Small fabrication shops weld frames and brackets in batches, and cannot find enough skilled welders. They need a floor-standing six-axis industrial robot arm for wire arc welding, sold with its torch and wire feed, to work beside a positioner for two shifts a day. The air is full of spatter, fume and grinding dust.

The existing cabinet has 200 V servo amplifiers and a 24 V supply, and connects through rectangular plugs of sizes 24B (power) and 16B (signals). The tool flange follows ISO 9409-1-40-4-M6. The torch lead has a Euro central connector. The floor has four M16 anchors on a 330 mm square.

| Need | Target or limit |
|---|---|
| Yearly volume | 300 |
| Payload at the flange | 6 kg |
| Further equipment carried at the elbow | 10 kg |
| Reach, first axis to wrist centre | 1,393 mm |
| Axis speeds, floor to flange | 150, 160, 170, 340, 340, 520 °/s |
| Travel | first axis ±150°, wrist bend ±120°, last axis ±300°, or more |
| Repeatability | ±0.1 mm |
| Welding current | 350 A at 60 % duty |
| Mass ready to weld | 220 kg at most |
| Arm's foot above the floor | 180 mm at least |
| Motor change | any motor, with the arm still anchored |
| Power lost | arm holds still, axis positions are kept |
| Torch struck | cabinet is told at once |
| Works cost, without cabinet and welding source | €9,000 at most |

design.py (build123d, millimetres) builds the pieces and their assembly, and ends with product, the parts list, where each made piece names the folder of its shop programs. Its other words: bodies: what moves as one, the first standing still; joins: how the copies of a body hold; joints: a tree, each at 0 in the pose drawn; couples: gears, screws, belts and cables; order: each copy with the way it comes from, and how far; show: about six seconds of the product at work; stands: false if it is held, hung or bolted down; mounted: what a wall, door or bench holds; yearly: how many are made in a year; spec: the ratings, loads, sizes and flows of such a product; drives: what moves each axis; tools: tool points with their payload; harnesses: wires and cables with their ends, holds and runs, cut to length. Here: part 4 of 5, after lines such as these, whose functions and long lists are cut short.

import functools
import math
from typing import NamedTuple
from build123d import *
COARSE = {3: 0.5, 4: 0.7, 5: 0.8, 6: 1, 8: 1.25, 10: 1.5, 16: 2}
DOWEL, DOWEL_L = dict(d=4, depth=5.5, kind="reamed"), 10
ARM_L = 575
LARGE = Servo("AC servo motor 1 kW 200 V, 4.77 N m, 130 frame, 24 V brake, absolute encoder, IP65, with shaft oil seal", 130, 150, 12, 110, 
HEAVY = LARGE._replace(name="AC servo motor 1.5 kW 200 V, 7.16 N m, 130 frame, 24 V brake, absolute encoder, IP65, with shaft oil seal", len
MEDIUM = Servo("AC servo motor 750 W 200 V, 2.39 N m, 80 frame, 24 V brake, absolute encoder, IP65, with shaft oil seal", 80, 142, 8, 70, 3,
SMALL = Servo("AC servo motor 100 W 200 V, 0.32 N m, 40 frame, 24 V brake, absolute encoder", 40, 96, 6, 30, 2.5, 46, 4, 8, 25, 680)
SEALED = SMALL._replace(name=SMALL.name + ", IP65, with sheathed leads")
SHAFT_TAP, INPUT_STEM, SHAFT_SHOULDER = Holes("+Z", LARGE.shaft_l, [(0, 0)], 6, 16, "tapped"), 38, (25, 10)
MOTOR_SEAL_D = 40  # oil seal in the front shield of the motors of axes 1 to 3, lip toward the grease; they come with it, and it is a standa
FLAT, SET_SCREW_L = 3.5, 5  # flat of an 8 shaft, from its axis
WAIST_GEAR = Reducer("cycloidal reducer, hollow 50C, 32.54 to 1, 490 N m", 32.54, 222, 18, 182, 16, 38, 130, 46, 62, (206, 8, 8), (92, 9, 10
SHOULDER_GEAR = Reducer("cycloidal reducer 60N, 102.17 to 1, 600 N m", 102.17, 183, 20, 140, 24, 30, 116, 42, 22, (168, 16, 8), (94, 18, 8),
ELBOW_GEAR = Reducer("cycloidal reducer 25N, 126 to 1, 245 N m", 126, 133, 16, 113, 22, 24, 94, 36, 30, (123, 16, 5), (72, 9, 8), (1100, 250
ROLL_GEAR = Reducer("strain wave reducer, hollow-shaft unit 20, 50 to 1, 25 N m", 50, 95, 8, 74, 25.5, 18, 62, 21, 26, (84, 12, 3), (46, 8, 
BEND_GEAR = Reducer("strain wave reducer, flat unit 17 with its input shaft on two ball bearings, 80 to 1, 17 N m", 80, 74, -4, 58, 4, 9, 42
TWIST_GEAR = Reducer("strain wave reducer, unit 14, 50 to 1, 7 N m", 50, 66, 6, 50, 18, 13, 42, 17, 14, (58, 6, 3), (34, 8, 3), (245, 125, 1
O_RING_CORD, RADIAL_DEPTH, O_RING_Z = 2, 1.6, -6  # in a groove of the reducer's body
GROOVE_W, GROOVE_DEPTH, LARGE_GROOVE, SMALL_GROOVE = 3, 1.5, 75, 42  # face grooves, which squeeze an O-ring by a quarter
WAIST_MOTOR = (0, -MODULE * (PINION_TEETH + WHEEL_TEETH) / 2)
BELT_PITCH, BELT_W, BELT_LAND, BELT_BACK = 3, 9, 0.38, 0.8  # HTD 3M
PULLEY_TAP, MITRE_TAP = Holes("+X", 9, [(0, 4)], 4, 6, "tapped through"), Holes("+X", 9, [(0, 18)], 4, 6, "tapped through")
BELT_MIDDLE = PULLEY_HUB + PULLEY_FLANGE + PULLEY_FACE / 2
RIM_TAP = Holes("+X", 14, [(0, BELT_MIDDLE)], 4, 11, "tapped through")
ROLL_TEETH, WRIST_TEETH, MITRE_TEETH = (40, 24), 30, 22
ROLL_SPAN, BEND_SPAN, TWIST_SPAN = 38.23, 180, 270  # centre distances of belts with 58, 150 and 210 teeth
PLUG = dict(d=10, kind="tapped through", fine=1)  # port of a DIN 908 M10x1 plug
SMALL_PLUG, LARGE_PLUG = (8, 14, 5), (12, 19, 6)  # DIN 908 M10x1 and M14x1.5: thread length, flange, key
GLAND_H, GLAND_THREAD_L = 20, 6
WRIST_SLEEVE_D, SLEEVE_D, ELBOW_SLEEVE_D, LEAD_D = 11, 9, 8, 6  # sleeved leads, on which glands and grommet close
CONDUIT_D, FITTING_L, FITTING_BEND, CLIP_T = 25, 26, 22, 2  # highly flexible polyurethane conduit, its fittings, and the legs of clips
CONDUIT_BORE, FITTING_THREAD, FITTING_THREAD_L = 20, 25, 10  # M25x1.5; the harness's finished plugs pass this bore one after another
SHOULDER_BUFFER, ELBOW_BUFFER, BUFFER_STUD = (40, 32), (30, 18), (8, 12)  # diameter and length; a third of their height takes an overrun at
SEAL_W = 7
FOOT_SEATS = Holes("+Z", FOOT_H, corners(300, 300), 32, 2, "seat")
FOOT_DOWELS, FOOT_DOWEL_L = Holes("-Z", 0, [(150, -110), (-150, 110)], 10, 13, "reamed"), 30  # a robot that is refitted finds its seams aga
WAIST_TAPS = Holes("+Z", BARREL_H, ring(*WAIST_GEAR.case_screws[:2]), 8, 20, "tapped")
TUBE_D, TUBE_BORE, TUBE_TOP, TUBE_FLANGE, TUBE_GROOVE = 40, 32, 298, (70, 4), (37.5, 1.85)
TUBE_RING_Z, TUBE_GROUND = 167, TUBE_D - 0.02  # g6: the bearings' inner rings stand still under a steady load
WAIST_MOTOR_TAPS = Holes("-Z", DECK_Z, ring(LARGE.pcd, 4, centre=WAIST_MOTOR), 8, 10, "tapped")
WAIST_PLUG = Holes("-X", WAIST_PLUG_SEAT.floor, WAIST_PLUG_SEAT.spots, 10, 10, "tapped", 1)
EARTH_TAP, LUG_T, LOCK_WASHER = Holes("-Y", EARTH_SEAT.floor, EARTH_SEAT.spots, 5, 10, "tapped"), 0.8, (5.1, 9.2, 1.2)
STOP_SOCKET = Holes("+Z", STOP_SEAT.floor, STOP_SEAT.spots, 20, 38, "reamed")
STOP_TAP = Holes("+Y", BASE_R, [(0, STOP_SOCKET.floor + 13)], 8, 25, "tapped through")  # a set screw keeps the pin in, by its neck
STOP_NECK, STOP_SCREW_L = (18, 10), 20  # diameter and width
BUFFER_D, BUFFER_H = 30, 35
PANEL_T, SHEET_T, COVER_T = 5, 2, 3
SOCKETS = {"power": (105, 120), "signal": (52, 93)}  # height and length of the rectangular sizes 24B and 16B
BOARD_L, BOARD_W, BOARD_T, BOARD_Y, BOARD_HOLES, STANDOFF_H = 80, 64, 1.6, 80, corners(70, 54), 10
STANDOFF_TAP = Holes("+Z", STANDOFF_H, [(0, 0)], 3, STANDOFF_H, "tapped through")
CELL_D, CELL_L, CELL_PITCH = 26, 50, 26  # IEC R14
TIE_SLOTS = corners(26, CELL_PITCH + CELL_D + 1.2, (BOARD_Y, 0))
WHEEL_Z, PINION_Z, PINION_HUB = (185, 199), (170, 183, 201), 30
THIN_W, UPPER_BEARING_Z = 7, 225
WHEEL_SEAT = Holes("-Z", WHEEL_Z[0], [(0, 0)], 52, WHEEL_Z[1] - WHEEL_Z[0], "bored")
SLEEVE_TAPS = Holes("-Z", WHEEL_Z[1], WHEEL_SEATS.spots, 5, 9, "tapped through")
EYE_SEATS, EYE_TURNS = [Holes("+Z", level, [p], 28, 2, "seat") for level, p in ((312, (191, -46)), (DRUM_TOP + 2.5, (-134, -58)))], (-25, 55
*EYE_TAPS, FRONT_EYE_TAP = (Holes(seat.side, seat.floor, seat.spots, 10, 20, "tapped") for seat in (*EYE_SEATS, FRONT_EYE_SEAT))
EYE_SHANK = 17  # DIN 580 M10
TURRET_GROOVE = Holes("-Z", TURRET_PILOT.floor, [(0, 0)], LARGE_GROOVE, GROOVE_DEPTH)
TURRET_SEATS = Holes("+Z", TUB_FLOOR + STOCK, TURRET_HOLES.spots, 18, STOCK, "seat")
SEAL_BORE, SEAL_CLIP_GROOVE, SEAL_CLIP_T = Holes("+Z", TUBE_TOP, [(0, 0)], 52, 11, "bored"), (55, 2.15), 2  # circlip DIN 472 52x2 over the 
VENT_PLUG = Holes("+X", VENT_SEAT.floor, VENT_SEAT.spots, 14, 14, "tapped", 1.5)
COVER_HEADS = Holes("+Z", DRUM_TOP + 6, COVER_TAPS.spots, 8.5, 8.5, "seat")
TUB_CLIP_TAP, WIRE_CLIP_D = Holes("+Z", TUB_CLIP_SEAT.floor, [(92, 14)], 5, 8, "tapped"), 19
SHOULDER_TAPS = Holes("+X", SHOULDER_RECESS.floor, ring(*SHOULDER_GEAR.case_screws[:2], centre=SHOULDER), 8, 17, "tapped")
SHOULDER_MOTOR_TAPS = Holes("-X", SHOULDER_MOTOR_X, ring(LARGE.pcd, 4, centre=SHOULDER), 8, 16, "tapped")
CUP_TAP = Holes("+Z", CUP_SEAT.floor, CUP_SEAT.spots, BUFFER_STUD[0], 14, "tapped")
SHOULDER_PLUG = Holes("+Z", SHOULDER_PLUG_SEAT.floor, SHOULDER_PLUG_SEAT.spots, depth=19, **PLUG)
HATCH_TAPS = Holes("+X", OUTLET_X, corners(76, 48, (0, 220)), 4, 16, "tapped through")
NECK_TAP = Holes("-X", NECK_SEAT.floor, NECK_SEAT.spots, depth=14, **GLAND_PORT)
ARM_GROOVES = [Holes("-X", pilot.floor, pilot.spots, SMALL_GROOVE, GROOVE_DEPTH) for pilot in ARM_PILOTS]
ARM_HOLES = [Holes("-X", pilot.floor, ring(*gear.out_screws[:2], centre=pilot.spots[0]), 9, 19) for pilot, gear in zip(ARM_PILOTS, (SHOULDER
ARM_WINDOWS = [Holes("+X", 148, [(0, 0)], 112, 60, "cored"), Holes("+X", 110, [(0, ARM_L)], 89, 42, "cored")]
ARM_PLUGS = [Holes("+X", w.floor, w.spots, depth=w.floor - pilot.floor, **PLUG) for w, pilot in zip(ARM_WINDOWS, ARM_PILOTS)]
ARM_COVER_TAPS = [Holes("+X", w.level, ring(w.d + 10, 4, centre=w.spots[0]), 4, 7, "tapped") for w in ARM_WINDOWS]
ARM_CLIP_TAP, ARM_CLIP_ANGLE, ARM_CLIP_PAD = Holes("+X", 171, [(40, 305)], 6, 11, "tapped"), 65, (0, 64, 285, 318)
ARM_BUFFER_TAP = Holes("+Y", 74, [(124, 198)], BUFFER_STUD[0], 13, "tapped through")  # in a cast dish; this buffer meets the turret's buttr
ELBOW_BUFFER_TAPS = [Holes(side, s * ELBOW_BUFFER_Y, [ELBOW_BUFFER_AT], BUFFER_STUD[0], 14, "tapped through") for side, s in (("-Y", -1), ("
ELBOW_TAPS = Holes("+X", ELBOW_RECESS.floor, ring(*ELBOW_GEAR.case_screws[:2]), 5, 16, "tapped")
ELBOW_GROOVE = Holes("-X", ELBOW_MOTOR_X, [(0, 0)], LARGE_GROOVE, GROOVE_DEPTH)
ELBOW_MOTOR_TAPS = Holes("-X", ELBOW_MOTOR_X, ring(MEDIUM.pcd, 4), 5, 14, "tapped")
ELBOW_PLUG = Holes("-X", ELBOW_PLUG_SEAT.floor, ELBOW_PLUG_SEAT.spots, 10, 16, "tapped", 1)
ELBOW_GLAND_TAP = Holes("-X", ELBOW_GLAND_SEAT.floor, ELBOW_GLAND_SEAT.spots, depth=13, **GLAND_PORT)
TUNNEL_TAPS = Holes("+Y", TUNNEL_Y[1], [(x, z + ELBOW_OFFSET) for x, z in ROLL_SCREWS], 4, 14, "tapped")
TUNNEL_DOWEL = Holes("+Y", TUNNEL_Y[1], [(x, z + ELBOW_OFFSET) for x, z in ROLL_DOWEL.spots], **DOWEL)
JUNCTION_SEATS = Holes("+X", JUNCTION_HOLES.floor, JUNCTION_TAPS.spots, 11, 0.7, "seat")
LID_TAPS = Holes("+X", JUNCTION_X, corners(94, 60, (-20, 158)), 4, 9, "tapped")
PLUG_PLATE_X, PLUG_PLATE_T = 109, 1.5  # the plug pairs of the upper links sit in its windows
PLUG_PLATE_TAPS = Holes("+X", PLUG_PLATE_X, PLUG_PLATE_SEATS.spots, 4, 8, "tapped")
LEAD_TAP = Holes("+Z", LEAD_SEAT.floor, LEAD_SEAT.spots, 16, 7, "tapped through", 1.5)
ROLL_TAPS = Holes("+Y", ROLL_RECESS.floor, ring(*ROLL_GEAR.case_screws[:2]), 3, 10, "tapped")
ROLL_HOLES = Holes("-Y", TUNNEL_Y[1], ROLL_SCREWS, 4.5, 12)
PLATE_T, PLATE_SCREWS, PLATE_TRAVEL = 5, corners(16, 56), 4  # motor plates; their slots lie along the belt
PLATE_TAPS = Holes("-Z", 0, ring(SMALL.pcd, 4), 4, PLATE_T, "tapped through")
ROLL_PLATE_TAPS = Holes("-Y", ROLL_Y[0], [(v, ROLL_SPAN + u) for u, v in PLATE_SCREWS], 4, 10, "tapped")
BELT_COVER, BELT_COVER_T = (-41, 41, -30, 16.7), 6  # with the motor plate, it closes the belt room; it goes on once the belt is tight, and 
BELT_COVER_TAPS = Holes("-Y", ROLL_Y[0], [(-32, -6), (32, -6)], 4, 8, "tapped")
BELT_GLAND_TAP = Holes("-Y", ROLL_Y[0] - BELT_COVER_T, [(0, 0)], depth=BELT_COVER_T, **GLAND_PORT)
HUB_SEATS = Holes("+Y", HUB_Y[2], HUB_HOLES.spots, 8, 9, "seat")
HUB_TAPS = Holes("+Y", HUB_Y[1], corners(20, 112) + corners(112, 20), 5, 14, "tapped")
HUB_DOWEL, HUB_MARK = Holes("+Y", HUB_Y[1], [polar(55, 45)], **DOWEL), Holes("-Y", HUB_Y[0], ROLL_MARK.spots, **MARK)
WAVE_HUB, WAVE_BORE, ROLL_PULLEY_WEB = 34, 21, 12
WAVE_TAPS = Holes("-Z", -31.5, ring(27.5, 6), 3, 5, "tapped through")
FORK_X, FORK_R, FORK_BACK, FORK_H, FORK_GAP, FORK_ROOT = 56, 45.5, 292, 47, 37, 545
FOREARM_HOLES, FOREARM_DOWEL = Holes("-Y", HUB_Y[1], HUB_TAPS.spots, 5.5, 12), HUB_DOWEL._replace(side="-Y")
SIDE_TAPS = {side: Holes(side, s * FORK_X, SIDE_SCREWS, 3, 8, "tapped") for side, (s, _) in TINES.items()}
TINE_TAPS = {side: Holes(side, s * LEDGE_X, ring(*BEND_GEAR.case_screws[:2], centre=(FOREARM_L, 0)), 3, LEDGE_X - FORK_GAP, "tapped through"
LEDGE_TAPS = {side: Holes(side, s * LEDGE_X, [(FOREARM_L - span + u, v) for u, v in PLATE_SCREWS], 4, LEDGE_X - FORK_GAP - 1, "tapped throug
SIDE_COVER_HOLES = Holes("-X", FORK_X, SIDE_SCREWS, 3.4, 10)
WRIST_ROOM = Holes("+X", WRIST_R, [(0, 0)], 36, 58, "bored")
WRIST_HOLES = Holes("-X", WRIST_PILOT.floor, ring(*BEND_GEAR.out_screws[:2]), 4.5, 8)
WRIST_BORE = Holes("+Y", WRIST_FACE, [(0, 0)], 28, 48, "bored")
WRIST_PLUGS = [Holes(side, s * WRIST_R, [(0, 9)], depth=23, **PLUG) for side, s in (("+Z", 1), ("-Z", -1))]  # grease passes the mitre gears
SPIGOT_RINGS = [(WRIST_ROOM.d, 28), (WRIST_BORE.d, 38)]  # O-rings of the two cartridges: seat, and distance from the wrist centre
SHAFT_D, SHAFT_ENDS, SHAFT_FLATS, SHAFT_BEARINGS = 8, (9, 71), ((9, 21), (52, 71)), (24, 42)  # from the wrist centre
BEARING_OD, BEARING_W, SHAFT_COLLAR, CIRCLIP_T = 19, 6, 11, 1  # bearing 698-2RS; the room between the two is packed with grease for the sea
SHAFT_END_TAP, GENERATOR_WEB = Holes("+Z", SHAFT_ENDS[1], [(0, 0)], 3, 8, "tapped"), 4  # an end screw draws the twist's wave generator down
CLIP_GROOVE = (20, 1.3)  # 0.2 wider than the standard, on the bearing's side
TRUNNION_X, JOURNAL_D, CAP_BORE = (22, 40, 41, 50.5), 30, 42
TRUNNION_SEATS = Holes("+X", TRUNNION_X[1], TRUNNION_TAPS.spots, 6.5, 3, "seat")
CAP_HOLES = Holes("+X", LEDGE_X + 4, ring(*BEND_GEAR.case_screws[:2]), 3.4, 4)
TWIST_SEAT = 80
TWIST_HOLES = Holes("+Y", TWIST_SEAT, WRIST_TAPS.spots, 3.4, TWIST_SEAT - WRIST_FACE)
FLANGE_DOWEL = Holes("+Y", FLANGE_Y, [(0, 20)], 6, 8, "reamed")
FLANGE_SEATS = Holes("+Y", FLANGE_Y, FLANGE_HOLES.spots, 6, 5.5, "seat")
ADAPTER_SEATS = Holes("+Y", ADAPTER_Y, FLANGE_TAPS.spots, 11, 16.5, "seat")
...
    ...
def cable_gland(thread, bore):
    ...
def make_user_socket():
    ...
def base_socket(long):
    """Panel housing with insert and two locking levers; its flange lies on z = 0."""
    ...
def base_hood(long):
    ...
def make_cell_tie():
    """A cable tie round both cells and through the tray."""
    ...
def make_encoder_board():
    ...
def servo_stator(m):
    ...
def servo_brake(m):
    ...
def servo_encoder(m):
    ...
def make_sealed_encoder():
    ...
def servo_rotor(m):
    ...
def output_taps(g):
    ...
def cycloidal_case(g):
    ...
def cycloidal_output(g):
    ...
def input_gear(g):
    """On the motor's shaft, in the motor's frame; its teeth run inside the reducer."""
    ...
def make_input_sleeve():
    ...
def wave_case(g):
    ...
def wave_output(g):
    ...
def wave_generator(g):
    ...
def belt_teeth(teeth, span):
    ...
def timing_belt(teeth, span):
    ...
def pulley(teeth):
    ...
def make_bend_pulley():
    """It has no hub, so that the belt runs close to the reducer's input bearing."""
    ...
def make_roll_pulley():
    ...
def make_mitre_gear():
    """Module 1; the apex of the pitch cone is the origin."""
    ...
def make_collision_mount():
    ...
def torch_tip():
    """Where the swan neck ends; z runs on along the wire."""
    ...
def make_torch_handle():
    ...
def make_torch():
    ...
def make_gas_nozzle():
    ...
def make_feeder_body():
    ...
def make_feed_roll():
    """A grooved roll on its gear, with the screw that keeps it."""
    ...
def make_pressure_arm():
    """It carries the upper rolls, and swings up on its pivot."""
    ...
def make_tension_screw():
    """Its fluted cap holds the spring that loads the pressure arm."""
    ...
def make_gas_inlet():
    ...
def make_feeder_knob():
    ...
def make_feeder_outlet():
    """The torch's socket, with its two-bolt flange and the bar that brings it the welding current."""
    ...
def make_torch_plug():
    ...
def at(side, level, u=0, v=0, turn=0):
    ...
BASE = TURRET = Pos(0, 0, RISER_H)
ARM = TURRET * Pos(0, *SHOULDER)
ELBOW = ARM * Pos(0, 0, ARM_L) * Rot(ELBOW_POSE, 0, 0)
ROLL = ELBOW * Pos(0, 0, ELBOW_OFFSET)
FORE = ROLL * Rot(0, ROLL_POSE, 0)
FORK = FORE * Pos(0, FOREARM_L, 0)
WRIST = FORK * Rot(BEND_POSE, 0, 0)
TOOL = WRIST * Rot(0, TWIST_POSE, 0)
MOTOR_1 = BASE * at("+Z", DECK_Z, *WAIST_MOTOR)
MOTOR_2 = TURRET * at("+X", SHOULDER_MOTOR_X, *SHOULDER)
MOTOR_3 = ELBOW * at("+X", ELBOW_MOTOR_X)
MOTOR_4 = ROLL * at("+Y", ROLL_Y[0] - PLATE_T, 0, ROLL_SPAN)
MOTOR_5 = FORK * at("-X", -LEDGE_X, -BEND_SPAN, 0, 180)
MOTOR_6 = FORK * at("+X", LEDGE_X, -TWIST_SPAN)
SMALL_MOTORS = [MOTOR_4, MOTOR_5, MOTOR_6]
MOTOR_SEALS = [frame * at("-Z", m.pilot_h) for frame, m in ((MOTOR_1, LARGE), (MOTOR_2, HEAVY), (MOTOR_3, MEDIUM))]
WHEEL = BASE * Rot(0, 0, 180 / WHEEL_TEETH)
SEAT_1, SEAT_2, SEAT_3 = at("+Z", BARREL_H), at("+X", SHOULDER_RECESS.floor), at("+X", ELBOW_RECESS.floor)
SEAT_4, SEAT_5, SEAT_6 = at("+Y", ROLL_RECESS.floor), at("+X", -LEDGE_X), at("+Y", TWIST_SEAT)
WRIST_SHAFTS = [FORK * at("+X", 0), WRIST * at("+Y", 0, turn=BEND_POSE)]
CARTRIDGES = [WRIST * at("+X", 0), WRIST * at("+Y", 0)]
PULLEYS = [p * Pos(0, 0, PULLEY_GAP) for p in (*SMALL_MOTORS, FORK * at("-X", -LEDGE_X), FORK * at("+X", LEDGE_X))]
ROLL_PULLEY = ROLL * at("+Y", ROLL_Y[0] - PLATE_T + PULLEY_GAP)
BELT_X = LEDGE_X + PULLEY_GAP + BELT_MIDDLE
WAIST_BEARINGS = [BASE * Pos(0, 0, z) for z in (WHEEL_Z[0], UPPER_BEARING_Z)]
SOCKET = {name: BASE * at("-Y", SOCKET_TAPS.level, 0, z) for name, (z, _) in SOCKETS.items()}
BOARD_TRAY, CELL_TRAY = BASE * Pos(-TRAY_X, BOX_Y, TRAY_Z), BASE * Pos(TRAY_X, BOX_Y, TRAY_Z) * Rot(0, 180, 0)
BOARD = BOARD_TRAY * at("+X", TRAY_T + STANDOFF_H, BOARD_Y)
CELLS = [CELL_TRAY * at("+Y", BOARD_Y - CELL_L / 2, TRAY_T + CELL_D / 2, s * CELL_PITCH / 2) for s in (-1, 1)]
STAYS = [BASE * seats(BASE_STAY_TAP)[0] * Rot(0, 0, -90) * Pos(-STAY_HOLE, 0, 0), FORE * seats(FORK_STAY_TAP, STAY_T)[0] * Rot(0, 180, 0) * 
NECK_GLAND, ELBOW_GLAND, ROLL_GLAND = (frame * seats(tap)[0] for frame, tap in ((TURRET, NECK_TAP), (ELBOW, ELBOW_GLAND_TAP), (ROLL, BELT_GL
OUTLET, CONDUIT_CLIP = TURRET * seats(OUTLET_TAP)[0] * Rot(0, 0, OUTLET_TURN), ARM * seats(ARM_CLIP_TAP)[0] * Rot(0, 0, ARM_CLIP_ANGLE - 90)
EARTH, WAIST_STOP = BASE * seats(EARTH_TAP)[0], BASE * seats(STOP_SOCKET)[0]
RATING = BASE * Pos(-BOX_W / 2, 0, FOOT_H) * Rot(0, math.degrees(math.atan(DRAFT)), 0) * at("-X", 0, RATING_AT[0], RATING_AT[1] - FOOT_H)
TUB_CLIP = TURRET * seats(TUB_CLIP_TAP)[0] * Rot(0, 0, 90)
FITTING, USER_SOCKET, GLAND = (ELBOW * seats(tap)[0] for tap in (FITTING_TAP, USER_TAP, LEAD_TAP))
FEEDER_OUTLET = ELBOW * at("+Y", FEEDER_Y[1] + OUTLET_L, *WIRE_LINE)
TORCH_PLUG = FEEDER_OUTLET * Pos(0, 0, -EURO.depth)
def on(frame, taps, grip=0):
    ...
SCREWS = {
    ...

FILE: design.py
    "Waist motor screw": ("ISO4762", 8, 20, on(BASE, WAIST_MOTOR_TAPS, LARGE.flange)),
    "Waist case screw": ("ISO4762", 8, 35, on(BASE, WAIST_TAPS, WAIST_GEAR.flange)),
    "Waist output screw": ("ISO4762", 10, 30, on(TURRET, TURRET_SEATS, -TURRET_SEATS.depth)),
    "Turret cover screw": ("ISO7380", 4, 10, on(TURRET, COVER_HEADS, -COVER_HEADS.depth)),
    "Stop cover screw": ("ISO7380", 4, 8, on(TURRET, HATCH_TAPS, SHEET_T)),
    "Wire clip screw": ("ISO4762", 5, 8, on(TURRET, TUB_CLIP_TAP, CLIP_T)),
    "Conduit clip screw": ("ISO4762", 6, 8, on(ARM, ARM_CLIP_TAP, CLIP_T)),
    "Input gear screw": ("ISO4762", 6, 50, [m * Pos(0, 0, SHAFT_TAP.level + INPUT_STEM) for m in (MOTOR_2, MOTOR_3)]),
    "Shoulder motor screw": ("ISO4762", 8, 25, on(TURRET, SHOULDER_MOTOR_TAPS, HEAVY.flange)),
    "Shoulder case screw": ("ISO4762", 8, 35, on(TURRET, SHOULDER_TAPS, SHOULDER_GEAR.flange)),
    "Shoulder output screw": ("ISO4762", 8, 30, on(ARM, ARM_HOLES[0]._replace(side="+X", level=ARM_WINDOWS[0].floor))),
    "Elbow output screw": ("ISO4762", 8, 30, on(ARM, ARM_HOLES[1]._replace(side="+X", level=ARM_WINDOWS[1].floor))),
    "Arm cover screw": ("ISO7380", 4, 8, [p for h in ARM_COVER_TAPS for p in on(ARM, h, COVER_T)]),
    "Elbow motor screw": ("ISO4762", 5, 20, on(ELBOW, ELBOW_MOTOR_TAPS, MEDIUM.flange)),
    "Elbow case screw": ("ISO4762", 5, 30, on(ELBOW, ELBOW_TAPS, ELBOW_GEAR.flange)),
    "Junction screw": ("ISO4762", 5, 12, on(ELBOW, JUNCTION_SEATS, -JUNCTION_SEATS.depth)),
    "Plug plate screw": ("ISO7380", 4, 8, on(ELBOW, PLUG_PLATE_TAPS, PLUG_PLATE_T)),
    "Lid screw": ("ISO7380", 4, 10, on(ELBOW, LID_TAPS, COVER_T)),
    "Roll housing screw": ("ISO4762", 4, 25, on(ELBOW, TUNNEL_TAPS, ROLL_HOLES.depth)),
    "Roll case screw": ("ISO4762", 3, 16, on(ROLL, ROLL_TAPS, ROLL_GEAR.flange)),
    "Roll pulley screw": ("ISO4762", 3, 16, on(ROLL * SEAT_4, WAVE_TAPS, ROLL_PULLEY_WEB)),
    "Roll output screw": ("ISO4762", 4, 20, on(FORE, HUB_SEATS, -HUB_SEATS.depth)),
    "Belt cover screw": ("ISO4762", 4, 12, on(ROLL, BELT_COVER_TAPS, BELT_COVER_T)),
    "Hub screw": ("ISO4762", 5, 25, on(FORE, HUB_TAPS, FOREARM_HOLES.depth)),
    "Small motor screw": ("ISO4762", 4, 10, [p for m in SMALL_MOTORS for p in on(m, PLATE_TAPS, SMALL.flange)]),
    "Plate screw": ("ISO4762", 4, 12, on(ROLL, ROLL_PLATE_TAPS, PLATE_T) + [p for h in LEDGE_TAPS.values() for p in on(FORE, h, PLATE_T)]),
    "Tine screw": ("ISO4762", 3, 12, [p for h in TINE_TAPS.values() for p in on(FORE, h, CAP_HOLES.depth)]),
    "Side cover screw": ("ISO4762", 3, 16, [p for h in SIDE_TAPS.values() for p in on(FORE, h, SIDE_COVER_HOLES.depth)]),
    "Bend output screw": ("ISO4762", 4, 14, on(WRIST, WRIST_HOLES._replace(side="+X", level=WRIST_ROOM.floor))),
    "Trunnion screw": ("ISO4762", 3, 10, on(WRIST, TRUNNION_SEATS, -TRUNNION_SEATS.depth)),
    "Generator screw": ("ISO4762", 3, 10, on(WRIST_SHAFTS[1], SHAFT_END_TAP, GENERATOR_WEB)),
    "Twist case screw": ("ISO4762", 3, 40, on(WRIST, TWIST_HOLES, TWIST_GEAR.flange)),
    "Flange screw": ("ISO4762", 3, 12, on(TOOL, FLANGE_SEATS, -FLANGE_SEATS.depth)),
    "Adapter screw": ("ISO4762", 6, 16, on(TOOL, ADAPTER_SEATS, -ADAPTER_SEATS.depth)),
    "Insulator screw": ("ISO4762", 5, 16, on(TOOL, INSULATOR_SEATS, -INSULATOR_SEATS.depth)),
    "Mount screw": ("ISO4762", 5, 20, on(TOOL, INSULATOR_TAPS, MOUNT_GRIP)),
    "Torch arm screw": ("ISO4762", 5, 25, on(TOOL, MOUNT_TAPS, TORCH_ARM_FOOT)),
    "Clamp screw": ("ISO4762", 5, 25, on(TOOL, CLAMP_SEATS, -CLAMP_SEATS.depth)),
    "Post screw": ("ISO4762", 6, 110, on(ELBOW, POST_HOLES, SHELF_T + GUIDE_T)),
    "Shelf screw": ("ISO4762", 6, 16, on(ELBOW, SHELF_TAPS, SHELF_T)),
    "Feeder screw": ("ISO4762", 8, 25, on(ELBOW, FEEDER_HOLES, BUSH_FLANGE[1] + FEEDER_WASHER[2])),
}
SET_SCREWS = [p * at("+X", FLAT + SET_SCREW_L, *tap.spots[0]) for p, tap in zip(PULLEYS + WRIST_SHAFTS, [PULLEY_TAP] * 3 + [RIM_TAP, PULLEY_TAP] + [MITRE_TAP] * 2)]
GREASE_PLUGS = [p for frame, ports in ((BASE, [WAIST_PLUG]), (TURRET, [SHOULDER_PLUG]), (ARM, ARM_PLUGS), (ELBOW, [ELBOW_PLUG]), (WRIST, WRIST_PLUGS)) for h in ports for p in on(frame, h)]
DOWELS = [p for frame, h in ((ELBOW, TUNNEL_DOWEL), (FORE, HUB_DOWEL), *((TOOL, h) for h in (ADAPTER_PINS, INSULATOR_PINS, MOUNT_PINS, TORCH_PIN))) for p in on(frame, h, -DOWEL_L / 2)]
EYES = [p * Rot(0, 0, turn) for p, turn in zip((on(TURRET, tap)[0] for tap in (*EYE_TAPS, FRONT_EYE_TAP)), EYE_TURNS)]


def screws(name):
    standard, d, length, places = SCREWS[name]
    return [place * (cap_screw if standard == "ISO4762" else button_screw)(d, length) for place in places]


def each(places, piece):
    return [place * piece for place in places]


if __name__ == "__main__":
    assembly = Compound(children=[
        Pos() * make_riser_foot(),  # Riser foot-1
        Pos() * make_riser_tube(),  # Riser tube-1
        BASE * make_riser_top(),  # Riser top-1
        BASE * make_base(),  # Base-1
        Pos() * make_riser_door(),  # Riser door-1
        BASE * make_socket_panel(),  # Socket panel-1
        SOCKET["power"] * base_socket(SOCKETS["power"][1]),  # Power socket-1
        SOCKET["signal"] * base_socket(SOCKETS["signal"][1]),  # Signal socket-1
        SOCKET["power"] * base_hood(SOCKETS["power"][1]),  # Power plug-1
        SOCKET["signal"] * base_hood(SOCKETS["signal"][1]),  # Signal plug-1
        *each([BOARD_TRAY, CELL_TRAY], make_tray()),  # Tray
        *each([BOARD * Pos(*p, -STANDOFF_H) for p in BOARD_HOLES], make_standoff()),  # Standoff
        BOARD * make_encoder_board(),  # Encoder board-1
        *each(CELLS, plain_ring(0, CELL_D, CELL_L, 1)),  # Backup cell
        *each([CELL_TRAY * Pos(0, y, 0) for y, _ in TIE_SLOTS[:2]], make_cell_tie()),  # Cell tie
        STAYS[0] * make_wire_stay(),  # Wire stay-1
        EARTH * Pos(0, 0, LUG_T) * plain_ring(*LOCK_WASHER),  # Earth washer-1
        RATING * make_rating_plate(),  # Rating plate-1
        BASE * make_cable_tube(),  # Cable tube-1
        BASE * Pos(0, 0, TUBE_RING_Z) * o_ring(TUBE_D),  # Tube O ring-1
        BASE * make_tube_spacer(),  # Tube spacer-1
        *each(WAIST_BEARINGS, inner_ring(TUBE_D, WHEEL_SEAT.d, THIN_W)),  # Wheel bearing inner
        *each(WAIST_BEARINGS, outer_ring(TUBE_D, WHEEL_SEAT.d, THIN_W)),  # Wheel bearing outer
        WAIST_BEARINGS[1] * Pos(0, 0, THIN_W) * circlip(TUBE_GROOVE[0], 43.5, 1.75),  # Tube circlip-1
        WHEEL * make_centre_wheel(),  # Centre wheel-1
        WHEEL * make_input_sleeve(),  # Waist reducer input-1
        BASE * Pos(*WAIST_MOTOR) * make_waist_pinion(),  # Waist pinion-1
        BASE * Pos(*WAIST_MOTOR, PINION_Z[2]) * plain_ring(6.6, 22, 2),  # Pinion washer-1
        BASE * SEAT_1 * cycloidal_case(WAIST_GEAR),  # Waist reducer case-1
        TURRET * SEAT_1 * cycloidal_output(WAIST_GEAR),  # Waist reducer output-1
        BASE * SEAT_1 * Pos(0, 0, O_RING_Z) * o_ring(WAIST_GEAR.body),  # Waist O ring-1
        WAIST_STOP * make_stop_pin(),  # Stop pin-1
        BASE * at("+Y", STOP_SOCKET.spots[0][1] + STOP_NECK[0] / 2 + STOP_SCREW_L, *STOP_TAP.spots[0]) * grub_screw(STOP_TAP.d, STOP_SCREW_L),  # Stop screw-1
        WAIST_STOP * plain_ring(STOP_SOCKET.d - 0.5, BUFFER_D, BUFFER_H, 1),  # Stop buffer-1
        *each(on(BASE, FOOT_SEATS, -FOOT_SEATS.depth), plain_ring(17, 30, 3)),  # Foot washer
        *each(on(BASE, FOOT_DOWELS, 1 - FOOT_DOWELS.depth), plain_ring(0, FOOT_DOWELS.d, FOOT_DOWEL_L, 1)),  # Foot dowel
        MOTOR_1 * servo_stator(LARGE),  # Large motor stator-1
        MOTOR_1 * servo_rotor(LARGE),  # Large motor rotor-1
        MOTOR_1 * servo_brake(LARGE),  # Large motor brake-1
        MOTOR_1 * servo_encoder(LARGE),  # Large motor encoder-1
        *each([MOTOR_1 * Rot(180, 0, 0), MOTOR_2 * Rot(180, 0, 0)], face_ring(LARGE.pilot + O_RING_CORD)),  # Motor O ring
        *each(on(TURRET, TURRET_GROOVE) + on(ELBOW, ELBOW_GROOVE), face_ring(LARGE_GROOVE)),  # Large face O ring
        *each([p for groove in ARM_GROOVES for p in on(ARM, groove)], face_ring(SMALL_GROOVE)),  # Small face O ring
        *each([MOTOR_1, MOTOR_2, MOTOR_3], make_key()),  # Key
        *each(MOTOR_SEALS, lip_seal(SHAFT_SHOULDER[0], MOTOR_SEAL_D)),  # Motor seal
        TURRET * make_turret(),  # Turret-1
        TURRET * Pos(0, 0, SEAL_BORE.floor) * lip_seal(TUBE_D, SEAL_BORE.d),  # Lip seal-1
        TURRET * Pos(0, 0, SEAL_BORE.floor + SEAL_W) * circlip(46, SEAL_CLIP_GROOVE[0], SEAL_CLIP_T),  # Seal circlip-1
        TURRET * make_stop_cover(),  # Stop cover-1
        TURRET * make_turret_cover(),  # Turret cover-1
        OUTLET * make_conduit_elbow(),  # Conduit elbow-1
        *each(EYES, make_eye_bolt()),  # Lifting eye

        *each(on(TURRET, CUP_TAP) + on(ARM, ARM_BUFFER_TAP), stud_buffer(*SHOULDER_BUFFER)),  # Shoulder buffer
        MOTOR_2 * servo_stator(HEAVY),  # Heavy motor stator-1
        MOTOR_2 * servo_rotor(HEAVY),  # Heavy motor rotor-1
        MOTOR_2 * servo_brake(HEAVY),  # Heavy motor brake-1
        MOTOR_2 * servo_encoder(HEAVY),  # Heavy motor encoder-1
        ARM * SEAT_2 * cycloidal_case(SHOULDER_GEAR),  # Shoulder reducer case-1
        ARM * SEAT_2 * cycloidal_output(SHOULDER_GEAR),  # Shoulder reducer output-1
        MOTOR_2 * input_gear(SHOULDER_GEAR),  # Shoulder reducer input-1
        ARM * SEAT_2 * Pos(0, 0, O_RING_Z) * o_ring(SHOULDER_GEAR.body),  # Shoulder O ring-1
        ARM * make_lower_arm(),  # Lower arm-1
        ARM * make_shoulder_cover(),  # Shoulder cover-1
        ARM * make_elbow_cover(),  # Elbow cover-1
        ELBOW * make_elbow_housing(),  # Elbow housing-1
        *each([p for tap in ELBOW_BUFFER_TAPS for p in on(ARM, tap)], stud_buffer(*ELBOW_BUFFER)),  # Elbow buffer
        ELBOW * SEAT_3 * cycloidal_case(ELBOW_GEAR),  # Elbow reducer case-1
        ARM * Pos(0, 0, ARM_L) * SEAT_3 * cycloidal_output(ELBOW_GEAR),  # Elbow reducer output-1
        MOTOR_3 * input_gear(ELBOW_GEAR),  # Elbow reducer input-1
        ELBOW * SEAT_3 * Pos(0, 0, O_RING_Z) * o_ring(ELBOW_GEAR.body),  # Elbow O ring-1
        MOTOR_3 * servo_stator(MEDIUM),  # Medium motor stator-1
        MOTOR_3 * servo_rotor(MEDIUM),  # Medium motor rotor-1
        MOTOR_3 * servo_brake(MEDIUM),  # Medium motor brake-1
        MOTOR_3 * servo_encoder(MEDIUM),  # Medium motor encoder-1
        ELBOW * make_junction_box(),  # Junction box-1
        ELBOW * make_junction_lid(),  # Junction lid-1
        FITTING * make_conduit_fitting(),  # Conduit fitting-1
        USER_SOCKET * make_user_socket(),  # User socket-1
        GLAND * cable_gland(LEAD_TAP.d, LEAD_D),  # Cable gland-1
        ELBOW * make_grommet(),  # Grommet-1
        ELBOW * make_plug_plate(),  # Plug plate-1
        ROLL * make_roll_housing(),  # Roll housing-1
        ROLL * make_belt_cover(),  # Belt cover-1
        MOTOR_4 * servo_stator(SMALL),  # Sealed motor stator-1
        MOTOR_4 * servo_rotor(SMALL),  # Sealed motor rotor-1
        MOTOR_4 * servo_brake(SMALL),  # Sealed motor brake-1
        MOTOR_4 * make_sealed_encoder(),  # Sealed motor encoder-1
        ROLL * SEAT_4 * wave_case(ROLL_GEAR),  # Roll reducer case-1
        FORE * SEAT_4 * wave_output(ROLL_GEAR),  # Roll reducer output-1
        ROLL * SEAT_4 * wave_generator(ROLL_GEAR),  # Roll reducer input-1
        ROLL_PULLEY * make_roll_pulley(),  # Roll pulley-1
        PULLEYS[0] * pulley(ROLL_TEETH[1]),  # Roll motor pulley-1
        ROLL_PULLEY * at("+Z", BELT_MIDDLE, turn=-90) * timing_belt(ROLL_TEETH, ROLL_SPAN),  # Roll belt-1
        *each([MOTOR_5, MOTOR_6], servo_stator(SMALL)),  # Small motor stator
        *each([MOTOR_5, MOTOR_6], servo_rotor(SMALL)),  # Small motor rotor
        *each([MOTOR_5, MOTOR_6], servo_brake(SMALL)),  # Small motor brake
        *each([MOTOR_5, MOTOR_6], servo_encoder(SMALL)),  # Small motor encoder
        *each([MOTOR_4 * Rot(0, 0, 90), MOTOR_5, MOTOR_6], make_motor_plate()),  # Motor plate
        FORE * make_roll_hub(),  # Roll hub-1
        FORE * make_wire_liner(),  # Wire liner-1
        FORE * make_forearm(),  # Forearm-1
        STAYS[1] * make_fork_stay(),  # Fork stay-1
        FORE * at("+Y", FORK_ROOT) * make_core_plug(),  # Core plug-1
        *each([FORE * Rot(0, 180, 0), FORE], make_side_cover()),  # Side cover
        *each([PULLEYS[k] for k in (1, 2, 4)], pulley(WRIST_TEETH)),  # Wrist pulley
        PULLEYS[3] * make_bend_pulley(),  # Bend pulley-1
        FORK * at("-X", -BELT_X, turn=180) * timing_belt((WRIST_TEETH, WRIST_TEETH), BEND_SPAN),  # Bend belt-1
        FORK * at("+X", BELT_X, turn=180) * timing_belt((WRIST_TEETH, WRIST_TEETH), TWIST_SPAN),  # Twist belt-1
        FORK * SEAT_5 * wave_case(BEND_GEAR),  # Bend reducer case-1
        WRIST * SEAT_5 * wave_output(BEND_GEAR),  # Bend reducer output-1
        FORK * SEAT_5 * wave_generator(BEND_GEAR),  # Bend reducer input-1
        FORK * make_bearing_cap(),  # Bearing cap-1
        FORK * at("+X", TRUNNION_X[2]) * outer_ring(JOURNAL_D, CAP_BORE, THIN_W),  # Trunnion bearing outer-1
        WRIST * at("+X", TRUNNION_X[2]) * inner_ring(JOURNAL_D, CAP_BORE, THIN_W),  # Trunnion bearing inner-1
        WRIST * make_wrist_body(),  # Wrist body-1
        WRIST * make_trunnion(),  # Trunnion-1
        WRIST * make_twist_housing(),  # Twist housing-1
        *each(WRIST_SHAFTS, make_wrist_shaft()),  # Wrist shaft
        *each(WRIST_SHAFTS, make_mitre_gear()),  # Mitre gear
        *each([c * Pos(0, 0, z) for c in CARTRIDGES for z in SHAFT_BEARINGS], inner_ring(SHAFT_D, BEARING_OD, BEARING_W)),  # Shaft bearing inner
        *each([c * Pos(0, 0, z) for c in CARTRIDGES for z in SHAFT_BEARINGS], outer_ring(SHAFT_D, BEARING_OD, BEARING_W)),  # Shaft bearing outer
        *each(CARTRIDGES, make_bearing_spacer()),  # Bearing spacer
        *each([c * Pos(0, 0, SHAFT_BEARINGS[1] - SEAL_W) for c in CARTRIDGES], lip_seal(SHAFT_COLLAR, BEARING_OD)),  # Wrist seal
        CARTRIDGES[0] * Pos(0, 0, SPIGOT_RINGS[0][1]) * o_ring(WRIST_ROOM.d),  # Trunnion O ring-1
        CARTRIDGES[1] * Pos(0, 0, SPIGOT_RINGS[1][1]) * o_ring(WRIST_BORE.d),  # Twist O ring-1
        *each([c * Pos(0, 0, SHAFT_BEARINGS[1] + BEARING_W) for c in CARTRIDGES], circlip(16, CLIP_GROOVE[0], CIRCLIP_T)),  # Cartridge circlip
        WRIST * SEAT_6 * wave_case(TWIST_GEAR),  # Twist reducer case-1
        WRIST * SEAT_6 * Pos(0, 0, O_RING_Z) * o_ring(TWIST_GEAR.body),  # Twist case O ring-1
        TOOL * SEAT_6 * wave_output(TWIST_GEAR),  # Twist reducer output-1
        WRIST_SHAFTS[1] * Pos(0, 0, TWIST_SEAT) * wave_generator(TWIST_GEAR),  # Twist reducer input-1
        TOOL * make_tool_flange(),  # Tool flange-1
        TOOL * seats(FLANGE_DOWEL, -FLANGE_DOWEL.depth)[0] * plain_ring(0, FLANGE_DOWEL.d, 16, 0.5),  # Flange dowel-1
        *each(DOWELS, plain_ring(0, DOWEL["d"], DOWEL_L, 0.4)),  # Dowel
        TOOL * make_torch_adapter(),  # Torch adapter-1
        TOOL * make_insulator(),  # Insulator-1
        TOOL * make_collision_mount(),  # Collision mount-1
        TOOL * make_torch_arm(),  # Torch arm-1
        TOOL * make_torch_clamp(),  # Torch clamp-1
        TOOL * make_torch(),  # Torch-1
        TOOL * make_torch_handle(),  # Torch handle-1
        TOOL * torch_tip() * make_gas_nozzle(),  # Gas nozzle-1
        ELBOW * make_feeder_post(),  # Feeder post-1
        ELBOW * make_feeder_shelf(),  # Feeder shelf-1
        ELBOW * Pos(0, GUIDE_Y, SHELF_Z + SHELF_T) * make_wire_guide(),  # Wire guide-1
        ELBOW * make_feeder_pad(),  # Feeder pad-1
        *each(on(ELBOW, FEEDER_HOLES), make_insulating_bush()),  # Insulating bush
        *each(on(ELBOW, FEEDER_HOLES, BUSH_FLANGE[1]), plain_ring(*FEEDER_WASHER)),  # Feeder washer
        ELBOW * make_feeder_body(),  # Feeder-1
        *each([ELBOW * at("-X", DRIVE_PLATE_X[0], *p, turn=180 / FEED_TEETH * (k // 2)) for k, p in enumerate(FEED_ROLLS)], make_feed_roll()),  # Feed rolls
        ELBOW * make_pressure_arm(),  # Pressure arm-1
        ELBOW * at("+Z", WIRE_LINE[1], WIRE_LINE[0], TENSION_Y) * make_tension_screw(),  # Tension screw-1
        ELBOW * at("-Y", FEEDER_Y[0] + 16, *GAS_INLET) * make_gas_inlet(),  # Gas inlet-1
        ELBOW * at("-X", WIRE_LINE[0] - 14, *FEEDER_KNOB) * make_feeder_knob(),  # Feeder knob-1
        FEEDER_OUTLET * make_feeder_outlet(),  # Feeder outlet-1
        TORCH_PLUG * make_torch_plug(),  # Torch plug-1
        NECK_GLAND * cable_gland(NECK_TAP.d, SLEEVE_D),  # Sleeve gland-1
        ELBOW_GLAND * cable_gland(ELBOW_GLAND_TAP.d, ELBOW_SLEEVE_D),  # Elbow gland-1
        ROLL_GLAND * cable_gland(BELT_GLAND_TAP.d, WRIST_SLEEVE_D),  # Roll gland-1
        CONDUIT_CLIP * p_clip(CONDUIT_D, 15, 6),  # Conduit clip-1
        TUB_CLIP * p_clip(WIRE_CLIP_D, 12, 5),  # Wire clip-1
        *each(GREASE_PLUGS, screw_plug(PLUG["d"], *SMALL_PLUG)),  # Grease plug
        TURRET * seats(VENT_PLUG)[0] * screw_plug(VENT_PLUG.d, *LARGE_PLUG),  # Outlet plug-1
        *each(SET_SCREWS, grub_screw(4, SET_SCREW_L)),  # Set screw
        *screws("Foot screw"),  # Foot screw
        *screws("Door screw"),  # Door screw
        *screws("Panel screw"),  # Panel screw
        *screws("Socket screw"),  # Socket screw
        *screws("Earth screw"),  # Earth screw
        *screws("Tray screw"),  # Tray screw
        *screws("Standoff screw"),  # Standoff screw
        *screws("Board screw"),  # Board screw
        *screws("Stay screw"),  # Stay screw
        *screws("Tube screw"),  # Tube screw
        *screws("Wheel screw"),  # Wheel screw
        *screws("Pinion screw"),  # Pinion screw
        *screws("Waist motor screw"),  # Waist motor screw
        *screws("Waist case screw"),  # Waist case screw
        *screws("Waist output screw"),  # Waist output screw
        *screws("Turret cover screw"),  # Turret cover screw
        *screws("Stop cover screw"),  # Stop cover screw
        *screws("Wire clip screw"),  # Wire clip screw
        *screws("Conduit clip screw"),  # Conduit clip screw
        *screws("Input gear screw"),  # Input gear screw
        *screws("Shoulder motor screw"),  # Shoulder motor screw
        *screws("Shoulder case screw"),  # Shoulder case screw
        *screws("Shoulder output screw"),  # Shoulder output screw
        *screws("Elbow output screw"),  # Elbow output screw
        *screws("Arm cover screw"),  # Arm cover screw
        *screws("Elbow motor screw"),  # Elbow motor screw
        *screws("Elbow case screw"),  # Elbow case screw
        *screws("Junction screw"),  # Junction screw
        *screws("Plug plate screw"),  # Plug plate screw
        *screws("Lid screw"),  # Lid screw
        *screws("Roll housing screw"),  # Roll housing screw
        *screws("Roll case screw"),  # Roll case screw
        *screws("Roll pulley screw"),  # Roll pulley screw
        *screws("Roll output screw"),  # Roll output screw
        *screws("Belt cover screw"),  # Belt cover screw
        *screws("Hub screw"),  # Hub screw
        *screws("Small motor screw"),  # Small motor screw
        *screws("Plate screw"),  # Plate screw
        *screws("Tine screw"),  # Tine screw
        *screws("Side cover screw"),  # Side cover screw
        *screws("Bend output screw"),  # Bend output screw
        *screws("Trunnion screw"),  # Trunnion screw
        *screws("Generator screw"),  # Generator screw
        *screws("Twist case screw"),  # Twist case screw
        *screws("Flange screw"),  # Flange screw
        *screws("Adapter screw"),  # Adapter screw
        *screws("Insulator screw"),  # Insulator screw
        *screws("Mount screw"),  # Mount screw
        *screws("Torch arm screw"),  # Torch arm screw
        *screws("Clamp screw"),  # Clamp screw
        *screws("Post screw"),  # Post screw
        *screws("Shelf screw"),  # Shelf screw
        *screws("Feeder screw"),  # Feeder screw
    ])


# The product

def point(frame, *p):
    return [round(v, 4) for v in (frame * Pos(*p)).position]


def way(frame, *d):
    return [round(v, 6) for v in (frame * Pos(*d)).position - frame.position]


def copies(name, *numbers):
    return [f"{name}-{k}" for k in numbers or range(1, len(SCREWS[name][3]) + 1)]


def one(*names):
    """The first copy of each piece, and all copies of each screw."""
    return [copy for name in names for copy in (copies(name) if name in SCREWS else copies(name, 1))]


def made(name, material, finish, **more):
    return {name: {"folder": name.lower().replace(" ", "_"), "material": material, "finish": finish, **more}}


def bought(name, sold_as, material, finish, grams, **more):
    return {name: {"bought": sold_as, "material": material, "finish": finish, "grams": round(grams, 1), **more}}


def female(*patterns):
    return [{"male": False, "d": h.d, "pitch": h.pitch, "from": list(spot(h.side, h.level, *p)), "to": list(spot(h.side, h.floor, *p))} for h in patterns for p in h.spots]


def male(d, pitch, length):
    return [{"male": True, "d": d, "pitch": pitch, "from": [0, 0, 0], "to": [0, 0, -length]}]


def servo_pieces(size, m):
    return (bought(f"{size} motor stator", m.name, "steel", BLACK, 0.56 * m.grams) | bought(f"{size} motor brake", m.name, "steel", BLACK, 0.2 * m.grams)
            | bought(f"{size} motor encoder", m.name, "aluminium", "#262422 plastic", 0.04 * m.grams)
            | bought(f"{size} motor rotor", m.name, "steel", "bright steel", 0.2 * m.grams, threads=[] if m.frame == SMALL.frame else female(SHAFT_TAP)))


def reducer_pieces(joint, g, *input_taps):
    return (bought(f"{joint} reducer case", g.name, "alloy steel", "blackened steel", g.grams[0])
            | bought(f"{joint} reducer output", g.name, "bearing steel", "grey steel", g.grams[1], threads=female(output_taps(g)))
            | bought(f"{joint} reducer input", g.name, "alloy steel", "bright steel", g.grams[2], threads=female(*input_taps)))


def bearing_pieces(name, sold_as, grams):
    return bought(f"{name} inner", sold_as, "bearing steel", "ground steel", 0.4 * grams) | bought(f"{name} outer", sold_as, "bearing steel", "ground steel", 0.6 * grams)


RED, BLACK, WHITE, GREY, TAN = "#f01c28 paint", "#121212 paint", "#eeebe6 paint", "#8f9398 paint", "#c8955a plastic"
STEEL, SHEET, C45, GEAR_STEEL = "mild steel S235", "steel DC01", "steel C45", "case-hardening steel 16MnCr5"
ALU, CAST_ALU, SHEET_ALU = "aluminium 6061-T6", "aluminium A356", "aluminium 5052-H32"
FEEDER = "four-roll MIG feeder unit for robots, 24 V 65 W, with gas valve"
TORCH = "air-cooled MIG robot torch 350 A, 22 degree neck"

PIECES = [
    made("Riser foot", STEEL, BLACK), made("Riser tube", STEEL, BLACK), made("Riser top", STEEL, BLACK),
    made("Base", "cast iron", BLACK), made("Riser door", SHEET, BLACK), made("Socket panel", STEEL, BLACK),
    made("Tray", SHEET, "zinc steel"), made("Wire stay", SHEET, "zinc steel"), made("Fork stay", SHEET, "zinc steel"), made("Encoder board", "FR4", "green"),
    made("Cable tube", C45, "bright steel"), made("Tube spacer", ALU, "aluminium"),
    made("Centre wheel", GEAR_STEEL, "grey steel"), made("Waist pinion", GEAR_STEEL, "grey steel"),
    made("Stop pin", STEEL, "bright steel"), made("Rating plate", SHEET_ALU, "aluminium"),
    made("Turret", "ductile iron", RED), made("Turret cover", CAST_ALU, RED), made("Stop cover", SHEET, RED),
    made("Lower arm", "ductile iron", RED), made("Shoulder cover", SHEET_ALU, RED), made("Elbow cover", SHEET_ALU, RED),
    made("Elbow housing", CAST_ALU, RED), made("Junction box", CAST_ALU, RED), made("Junction lid", SHEET_ALU, RED), made("Plug plate", SHEET, "zinc steel"),
    made("Roll housing", ALU, RED), made("Motor plate", STEEL, "blackened steel"), made("Belt cover", SHEET_ALU, BLACK), made("Roll hub", ALU, RED), made("Wire liner", ALU, "aluminium"),
    made("Forearm", CAST_ALU, RED), made("Side cover", CAST_ALU, RED), made("Bearing cap", ALU, "aluminium"),
    made("Wrist body", ALU, BLACK), made("Trunnion", C45, "bright steel"), made("Twist housing", ALU, BLACK),
    made("Wrist shaft", C45, "bright steel"), made("Bearing spacer", ALU, "aluminium"), made("Tool flange", C45, "blackened steel"),
    made("Torch adapter", ALU, "aluminium"), made("Insulator", "phenolic laminate", "black plastic"), made("Torch arm", ALU, "aluminium"), made("Torch clamp", ALU, "aluminium"),
    made("Feeder post", ALU, "aluminium"), made("Feeder shelf", SHEET_ALU, WHITE), made("Feeder pad", "acetal (POM)", "white plastic"), made("Wire guide", STEEL, WHITE),
    servo_pieces("Large", LARGE), servo_pieces("Heavy", HEAVY), servo_pieces("Medium", MEDIUM), servo_pieces("Sealed", SEALED), servo_pieces("Small", SMALL),
    reducer_pieces("Waist", WAIST_GEAR, SLEEVE_TAPS), reducer_pieces("Shoulder", SHOULDER_GEAR), reducer_pieces("Elbow", ELBOW_GEAR),
    reducer_pieces("Roll", ROLL_GEAR, WAVE_TAPS), reducer_pieces("Bend", BEND_GEAR), reducer_pieces("Twist", TWIST_GEAR),
    bearing_pieces("Wheel bearing", "thin section bearing 40 x 52 x 7, radial, 3.4 kN", 32),
    bearing_pieces("Trunnion bearing", "thin section bearing 30 x 42 x 7, radial, sealed on both sides (2RS), 2.9 kN", 26),
    bearing_pieces("Shaft bearing", "deep groove ball bearing 698-2RS, 8 x 19 x 6, sealed on both sides and greased for life, 2.2 kN", 7.2),
    bought("Tube circlip", "external circlip for a 40 shaft, 1.75 thick", "spring steel", "blackened steel", 6, flexible=True),
    bought("Seal circlip", "internal circlip for a 52 bore, 2 thick", "spring steel", "blackened steel", 8, flexible=True),
    bought("Cartridge circlip", "internal circlip for a 19 bore, 1 thick", "spring steel", "blackened steel", 1, flexible=True),
    bought("Roll pulley", "timing pulley HTD 3M, 40 teeth, 9 mm belt, bore 21, six screw holes", "aluminium 6061", "black anodised aluminium", 24),
    bought("Roll motor pulley", "timing pulley HTD 3M, 24 teeth, 9 mm belt, bore 8, one set screw", "aluminium 6061", "aluminium", 16, threads=female(PULLEY_TAP)),
    bought("Wrist pulley", "timing pulley HTD 3M, 30 teeth, 9 mm belt, bore 8, one set screw", "aluminium 6061", "aluminium", 24, threads=female(PULLEY_TAP)),
    bought("Bend pulley", "timing pulley HTD 3M, 30 teeth, 9 mm belt, bore 8, no hub, one set screw", "aluminium 6061", "aluminium", 20, threads=female(RIM_TAP)),
    *(bought(f"{joint} belt", f"timing belt HTD 3M, 9 wide, endless, {n * BELT_PITCH} long, {n} teeth", "rubber", "black rubber", 0.06 * n, flexible=True)
      for joint, n in (("Roll", belt_teeth(ROLL_TEETH, ROLL_SPAN)), ("Bend", belt_teeth([WRIST_TEETH] * 2, BEND_SPAN)), ("Twist", belt_teeth([WRIST_TEETH] * 2, TWIST_SPAN)))),
    bought("Mitre gear", "mitre bevel gear, module 1, 22 teeth, bore 8, hardened", "hardened steel", "grey steel", 20, threads=female(MITRE_TAP)),
    bought("Key", "motor shaft key 6 x 6 x 20, round ends", C45, "bright steel", 5),
    bought("Pinion washer", "large washer DIN440 M6", STEEL, "zinc steel", 5),
    bought("Lip seal", "rotary shaft seal 40 x 52 x 7, type A, nbr", "rubber NBR", "black rubber", 13),
    bought("Motor seal", "rotary shaft seal 25 x 40 x 7, type A, nbr", "rubber NBR", "black rubber", 10),
    bought("Wrist seal", "rotary shaft seal 11 x 19 x 7, type A, nbr", "rubber NBR", "black rubber", 3),
    bought("Stop buffer", "polyurethane bush for a 20 pin, 30 x 35, 95 Shore A", "polyurethane rubber", TAN, 17),
    *(bought(f"{joint} buffer", f"polyurethane stop buffer {d} x {h}, 95 Shore A, steel plate with M8 stud", "polyurethane rubber", TAN, grams, threads=male(8, COARSE[8], BUFFER_STUD[1]))
      for joint, (d, h), grams in (("Shoulder", SHOULDER_BUFFER, 64), ("Elbow", ELBOW_BUFFER, 27))),
    bought("Insulating bush", "insulating flanged bush for M8, 11 x 10, flange 22 x 3, glass-filled PA66", "PA66", "black plastic", 2),
    bought("Earth washer", "spring lock washer DIN127 M5", "spring steel", "zinc steel", 0.4),
    *(bought(f"{name} O ring", f"O-ring {seat - 2 * O_RING_CORD} x {O_RING_CORD}, NBR", "rubber NBR", "black rubber", seat / 80)
      for name, seat in (("Waist", WAIST_GEAR.body), ("Shoulder", SHOULDER_GEAR.body), ("Elbow", ELBOW_GEAR.body), ("Twist case", TWIST_GEAR.body),
                         ("Tube", TUBE_D), ("Trunnion", WRIST_ROOM.d), ("Twist", WRIST_BORE.d))),
    *(bought(f"{name} O ring", f"O-ring {mean - O_RING_CORD} x {O_RING_CORD}, NBR", "rubber NBR", "black rubber", mean / 80)
      for name, mean in (("Motor", LARGE.pilot + O_RING_CORD), ("Large face", LARGE_GROOVE), ("Small face", SMALL_GROOVE))),
    bought("Grease plug", "screw plug M10x1 with captive NBR seal, steel, hexagon socket 5", STEEL, "brass", 7, threads=male(PLUG["d"], PLUG["fine"], SMALL_PLUG[0])),
    bought("Outlet plug", "screw plug M14x1.5 with captive NBR seal, steel, hexagon socket 6", STEEL, "brass", 19, threads=male(VENT_PLUG.d, VENT_PLUG.pitch, LARGE_PLUG[0])),
    bought("Lifting eye", "eye bolt DIN580 M10, 230 kg, steel C15E, painted", "forged steel C15E", RED, 93, threads=male(10, COARSE[10], EYE_SHANK)),
    bought("Core plug", "rubber blanking plug for a 56 hole", "rubber NBR", "black rubber", 12),
    *(bought(name, f"split cable gland M20 for {grips} mm, IP65", "PA6", "black plastic", 8, threads=male(20, 1.5, GLAND_THREAD_L))
      for name, grips in (("Sleeve gland", "6 to 12"), ("Elbow gland", "5 to 9"), ("Roll gland", "7 to 13"))),
    bought("Grommet", "slit multi-cable grommet for a 44 bore, holes 11, 8, 8 and 4", "rubber NBR", "black rubber", 16),
    bought("Conduit clip", f"P-clip for {CONDUIT_D} conduit, rubber-lined steel, M6", "zinc steel", "zinc steel", 20),
    bought("Wire clip", f"P-clip for a {WIRE_CLIP_D} bundle, rubber-lined steel, M5", "zinc steel", "zinc steel", 9),
    bought("Conduit elbow", f"90 degree swivel conduit fitting M25 for {CONDUIT_D} conduit, with strain relief", "PA6", "black plastic", 30, threads=male(FITTING_THREAD, 1.5, FITTING_THREAD_L)),
    bought("Conduit fitting", f"conduit fitting M25 for {CONDUIT_D} conduit, with strain relief", "PA6", "black plastic", 19, threads=male(FITTING_THREAD, 1.5, FITTING_THREAD_L)),
    bought("Cable gland", "split cable gland M16 for 4 to 8 mm, IP65", "PA6", "black plastic", 6, threads=male(LEAD_TAP.d, LEAD_TAP.pitch, GLAND_THREAD_L)),
    bought("User socket", "circular panel socket M20, 6 poles, 2 A, screened, with a header at its back", "zinc", "#33302e plastic", 25, threads=male(20, 1.5, 12)),
    *(bought(f"{name} socket", kit, "aluminium", GREY, grams) | bought(f"{name} plug", kit, "aluminium", GREY, grams + 55) for name, kit, grams in (
        ("Power", "heavy-duty connector set 24B with locking levers, 64 poles and earth, 500 V 16 A", 260),
        ("Signal", "heavy-duty connector set 16B with locking levers, 40 poles and earth, 250 V 10 A", 210))),
    bought("Backup cell", "primary cell ER26500, 3.6 V 9 Ah, with leads", "steel", "#1565b0 plastic", 53),
    bought("Cell tie", "cable tie 4.8 x 200", "PA6", "white plastic", 1, flexible=True),
    bought("Standoff", "brass hexagon spacer M3 x 10, tapped through", "brass", "brass", 1.6, threads=female(STANDOFF_TAP)),
    bought("Collision mount", "torch collision mount with switch, 24 V", "aluminium", "#4a4644 paint", 680, threads=female(MOUNT_TAPS)),
    bought("Torch", TORCH, "brass", "#2e2c2c plastic", 780), bought("Torch handle", TORCH, "PA66", "#2e2c2c plastic", 120), bought("Gas nozzle", TORCH, "copper", "chrome", 70),
    bought("Torch plug", "central plug of the torch cable, with kink guard", "PA6", "#35302c plastic", 150, threads=female(EURO)),
    bought("Feeder", FEEDER, "aluminium", WHITE, 3000, threads=female(FEEDER_TAPS)), bought("Feed rolls", FEEDER, "hardened steel", "bright steel", 140),
    bought("Pressure arm", FEEDER, "aluminium", "aluminium", 150), bought("Tension screw", FEEDER, "steel", "zinc steel", 60), bought("Gas inlet", FEEDER, "PA6", "black plastic", 3),
    bought("Feeder knob", FEEDER, "PA6", "black plastic", 20), bought("Feeder outlet", FEEDER, "brass", "brass", 800, threads=male(EURO.d, EURO.pitch, EURO.depth)),
    {"Foot washer": {"bought": "ISO7089 M16"}, "Set screw": {"bought": f"ISO4026 M4x{SET_SCREW_L}"}, "Flange dowel": {"bought": "ISO2338 6x16"}},
    {"Stop screw": {"bought": f"ISO4026 M{STOP_TAP.d}x{STOP_SCREW_L}"}},
    {"Dowel": {"bought": f"ISO2338 {DOWEL['d']}x{DOWEL_L}"}, "Foot dowel": {"bought": f"ISO2338 {FOOT_DOWELS.d}x{FOOT_DOWEL_L}"}, "Feeder washer": {"bought": "ISO7089 M8"}},
    {name: {"bought": f"{standard} M{d}x{length}"} for name, (standard, d, length, _) in SCREWS.items()},
]


def motor_case(size, k):
    return [f"{size} motor {part}-{k}" for part in ("stator", "brake", "encoder")]


def motor(size, k):
    return motor_case(size, k) + [f"{size} motor rotor-{k}"]


def reducer(joint, *parts):
    return [f"{joint} reducer {part}-1" for part in parts or ("case", "output", "input")]


def bearing(name, k=1):
    return [f"{name} bearing inner-{k}", f"{name} bearing outer-{k}"]


FEEDER_UNIT = one("Feeder", "Pressure arm", "Tension screw", "Gas inlet", "Feeder knob", "Feeder outlet") + copies("Feed rolls", 1, 2, 3, 4)
BODIES = {
    "base": ["Base-1"],
    "turret": one("Turret", "Waist reducer output", "Lip seal", "Turret cover", "Conduit elbow", "Shoulder buffer", "Shoulder reducer case", "Shoulder O ring", "Wire clip", "Sleeve gland",
                  "Seal circlip", "Outlet plug", "Stop cover", "Stop cover screw", "Waist output screw", "Turret cover screw", "Wire clip screw", "Shoulder motor screw", "Shoulder case screw")
    + motor_case("Heavy", 1) + copies("Lifting eye", 1, 2, 3) + copies("Grease plug", 2) + ["Motor O ring-2", "Motor seal-2", "Large face O ring-1"],
    "lower arm": one("Lower arm", "Shoulder reducer output", "Elbow reducer output", "Shoulder cover", "Elbow cover", "Conduit clip",
                     "Shoulder output screw", "Elbow output screw", "Arm cover screw", "Conduit clip screw")
    + copies("Grease plug", 3, 4) + copies("Small face O ring", 1, 2) + copies("Elbow buffer", 1, 2) + ["Shoulder buffer-2"],
    "elbow housing": one("Elbow housing", "Elbow reducer case", "Elbow O ring", "Junction box", "Junction lid", "Conduit fitting", "User socket", "Cable gland", "Grommet", "Plug plate",
                         "Roll housing", "Roll reducer case", "Roll belt", "Motor plate", "Belt cover", "Feeder post", "Feeder shelf", "Feeder pad", "Wire guide",
                         "Torch plug", "Elbow motor screw", "Elbow case screw", "Junction screw", "Lid screw",
                         "Roll housing screw", "Roll case screw", "Belt cover screw", "Plug plate screw", "Post screw", "Shelf screw", "Feeder screw")
    + FEEDER_UNIT + motor_case("Medium", 1) + motor_case("Sealed", 1) + [c for name in ("Small motor screw", "Plate screw") for c in copies(name, 1, 2, 3, 4)]
    + copies("Insulating bush", 1, 2) + copies("Feeder washer", 1, 2) + ["Elbow gland-1", "Roll gland-1", "Grease plug-5", "Large face O ring-2", "Motor seal-3", "Dowel-1"],
    "forearm": one("Forearm", "Roll reducer output", "Roll hub", "Wire liner", "Fork stay", "Core plug", "Bend belt", "Twist belt", "Bend reducer case", "Bearing cap", "Trunnion bearing outer",
                   "Roll output screw", "Hub screw", "Tine screw", "Side cover screw")
    + motor_case("Small", 1) + motor_case("Small", 2) + copies("Side cover", 1, 2) + copies("Motor plate", 2, 3)
    + copies("Small motor screw", *range(5, 13)) + copies("Plate screw", *range(5, 13)) + ["Stay screw-2", "Dowel-2"],
    "wrist": one("Wrist body", "Bend reducer output", "Trunnion", "Trunnion O ring", "Trunnion bearing inner", "Twist housing", "Twist O ring", "Twist reducer case", "Twist case O ring",
                 "Bend output screw", "Trunnion screw", "Twist case screw")
    + copies("Shaft bearing outer", 1, 2, 3, 4) + [c for name in ("Bearing spacer", "Wrist seal", "Cartridge circlip") for c in copies(name, 1, 2)] + copies("Grease plug", 6, 7),
    "tool": one("Tool flange", "Twist reducer output", "Flange dowel", "Torch adapter", "Insulator", "Collision mount", "Torch arm", "Torch clamp", "Torch", "Torch handle", "Gas nozzle",
                "Flange screw", "Adapter screw", "Insulator screw", "Mount screw", "Torch arm screw", "Clamp screw") + copies("Dowel", *range(3, 10)),
    "waist input": one("Centre wheel", "Waist reducer input", "Wheel screw") + copies("Wheel bearing outer", 1, 2),
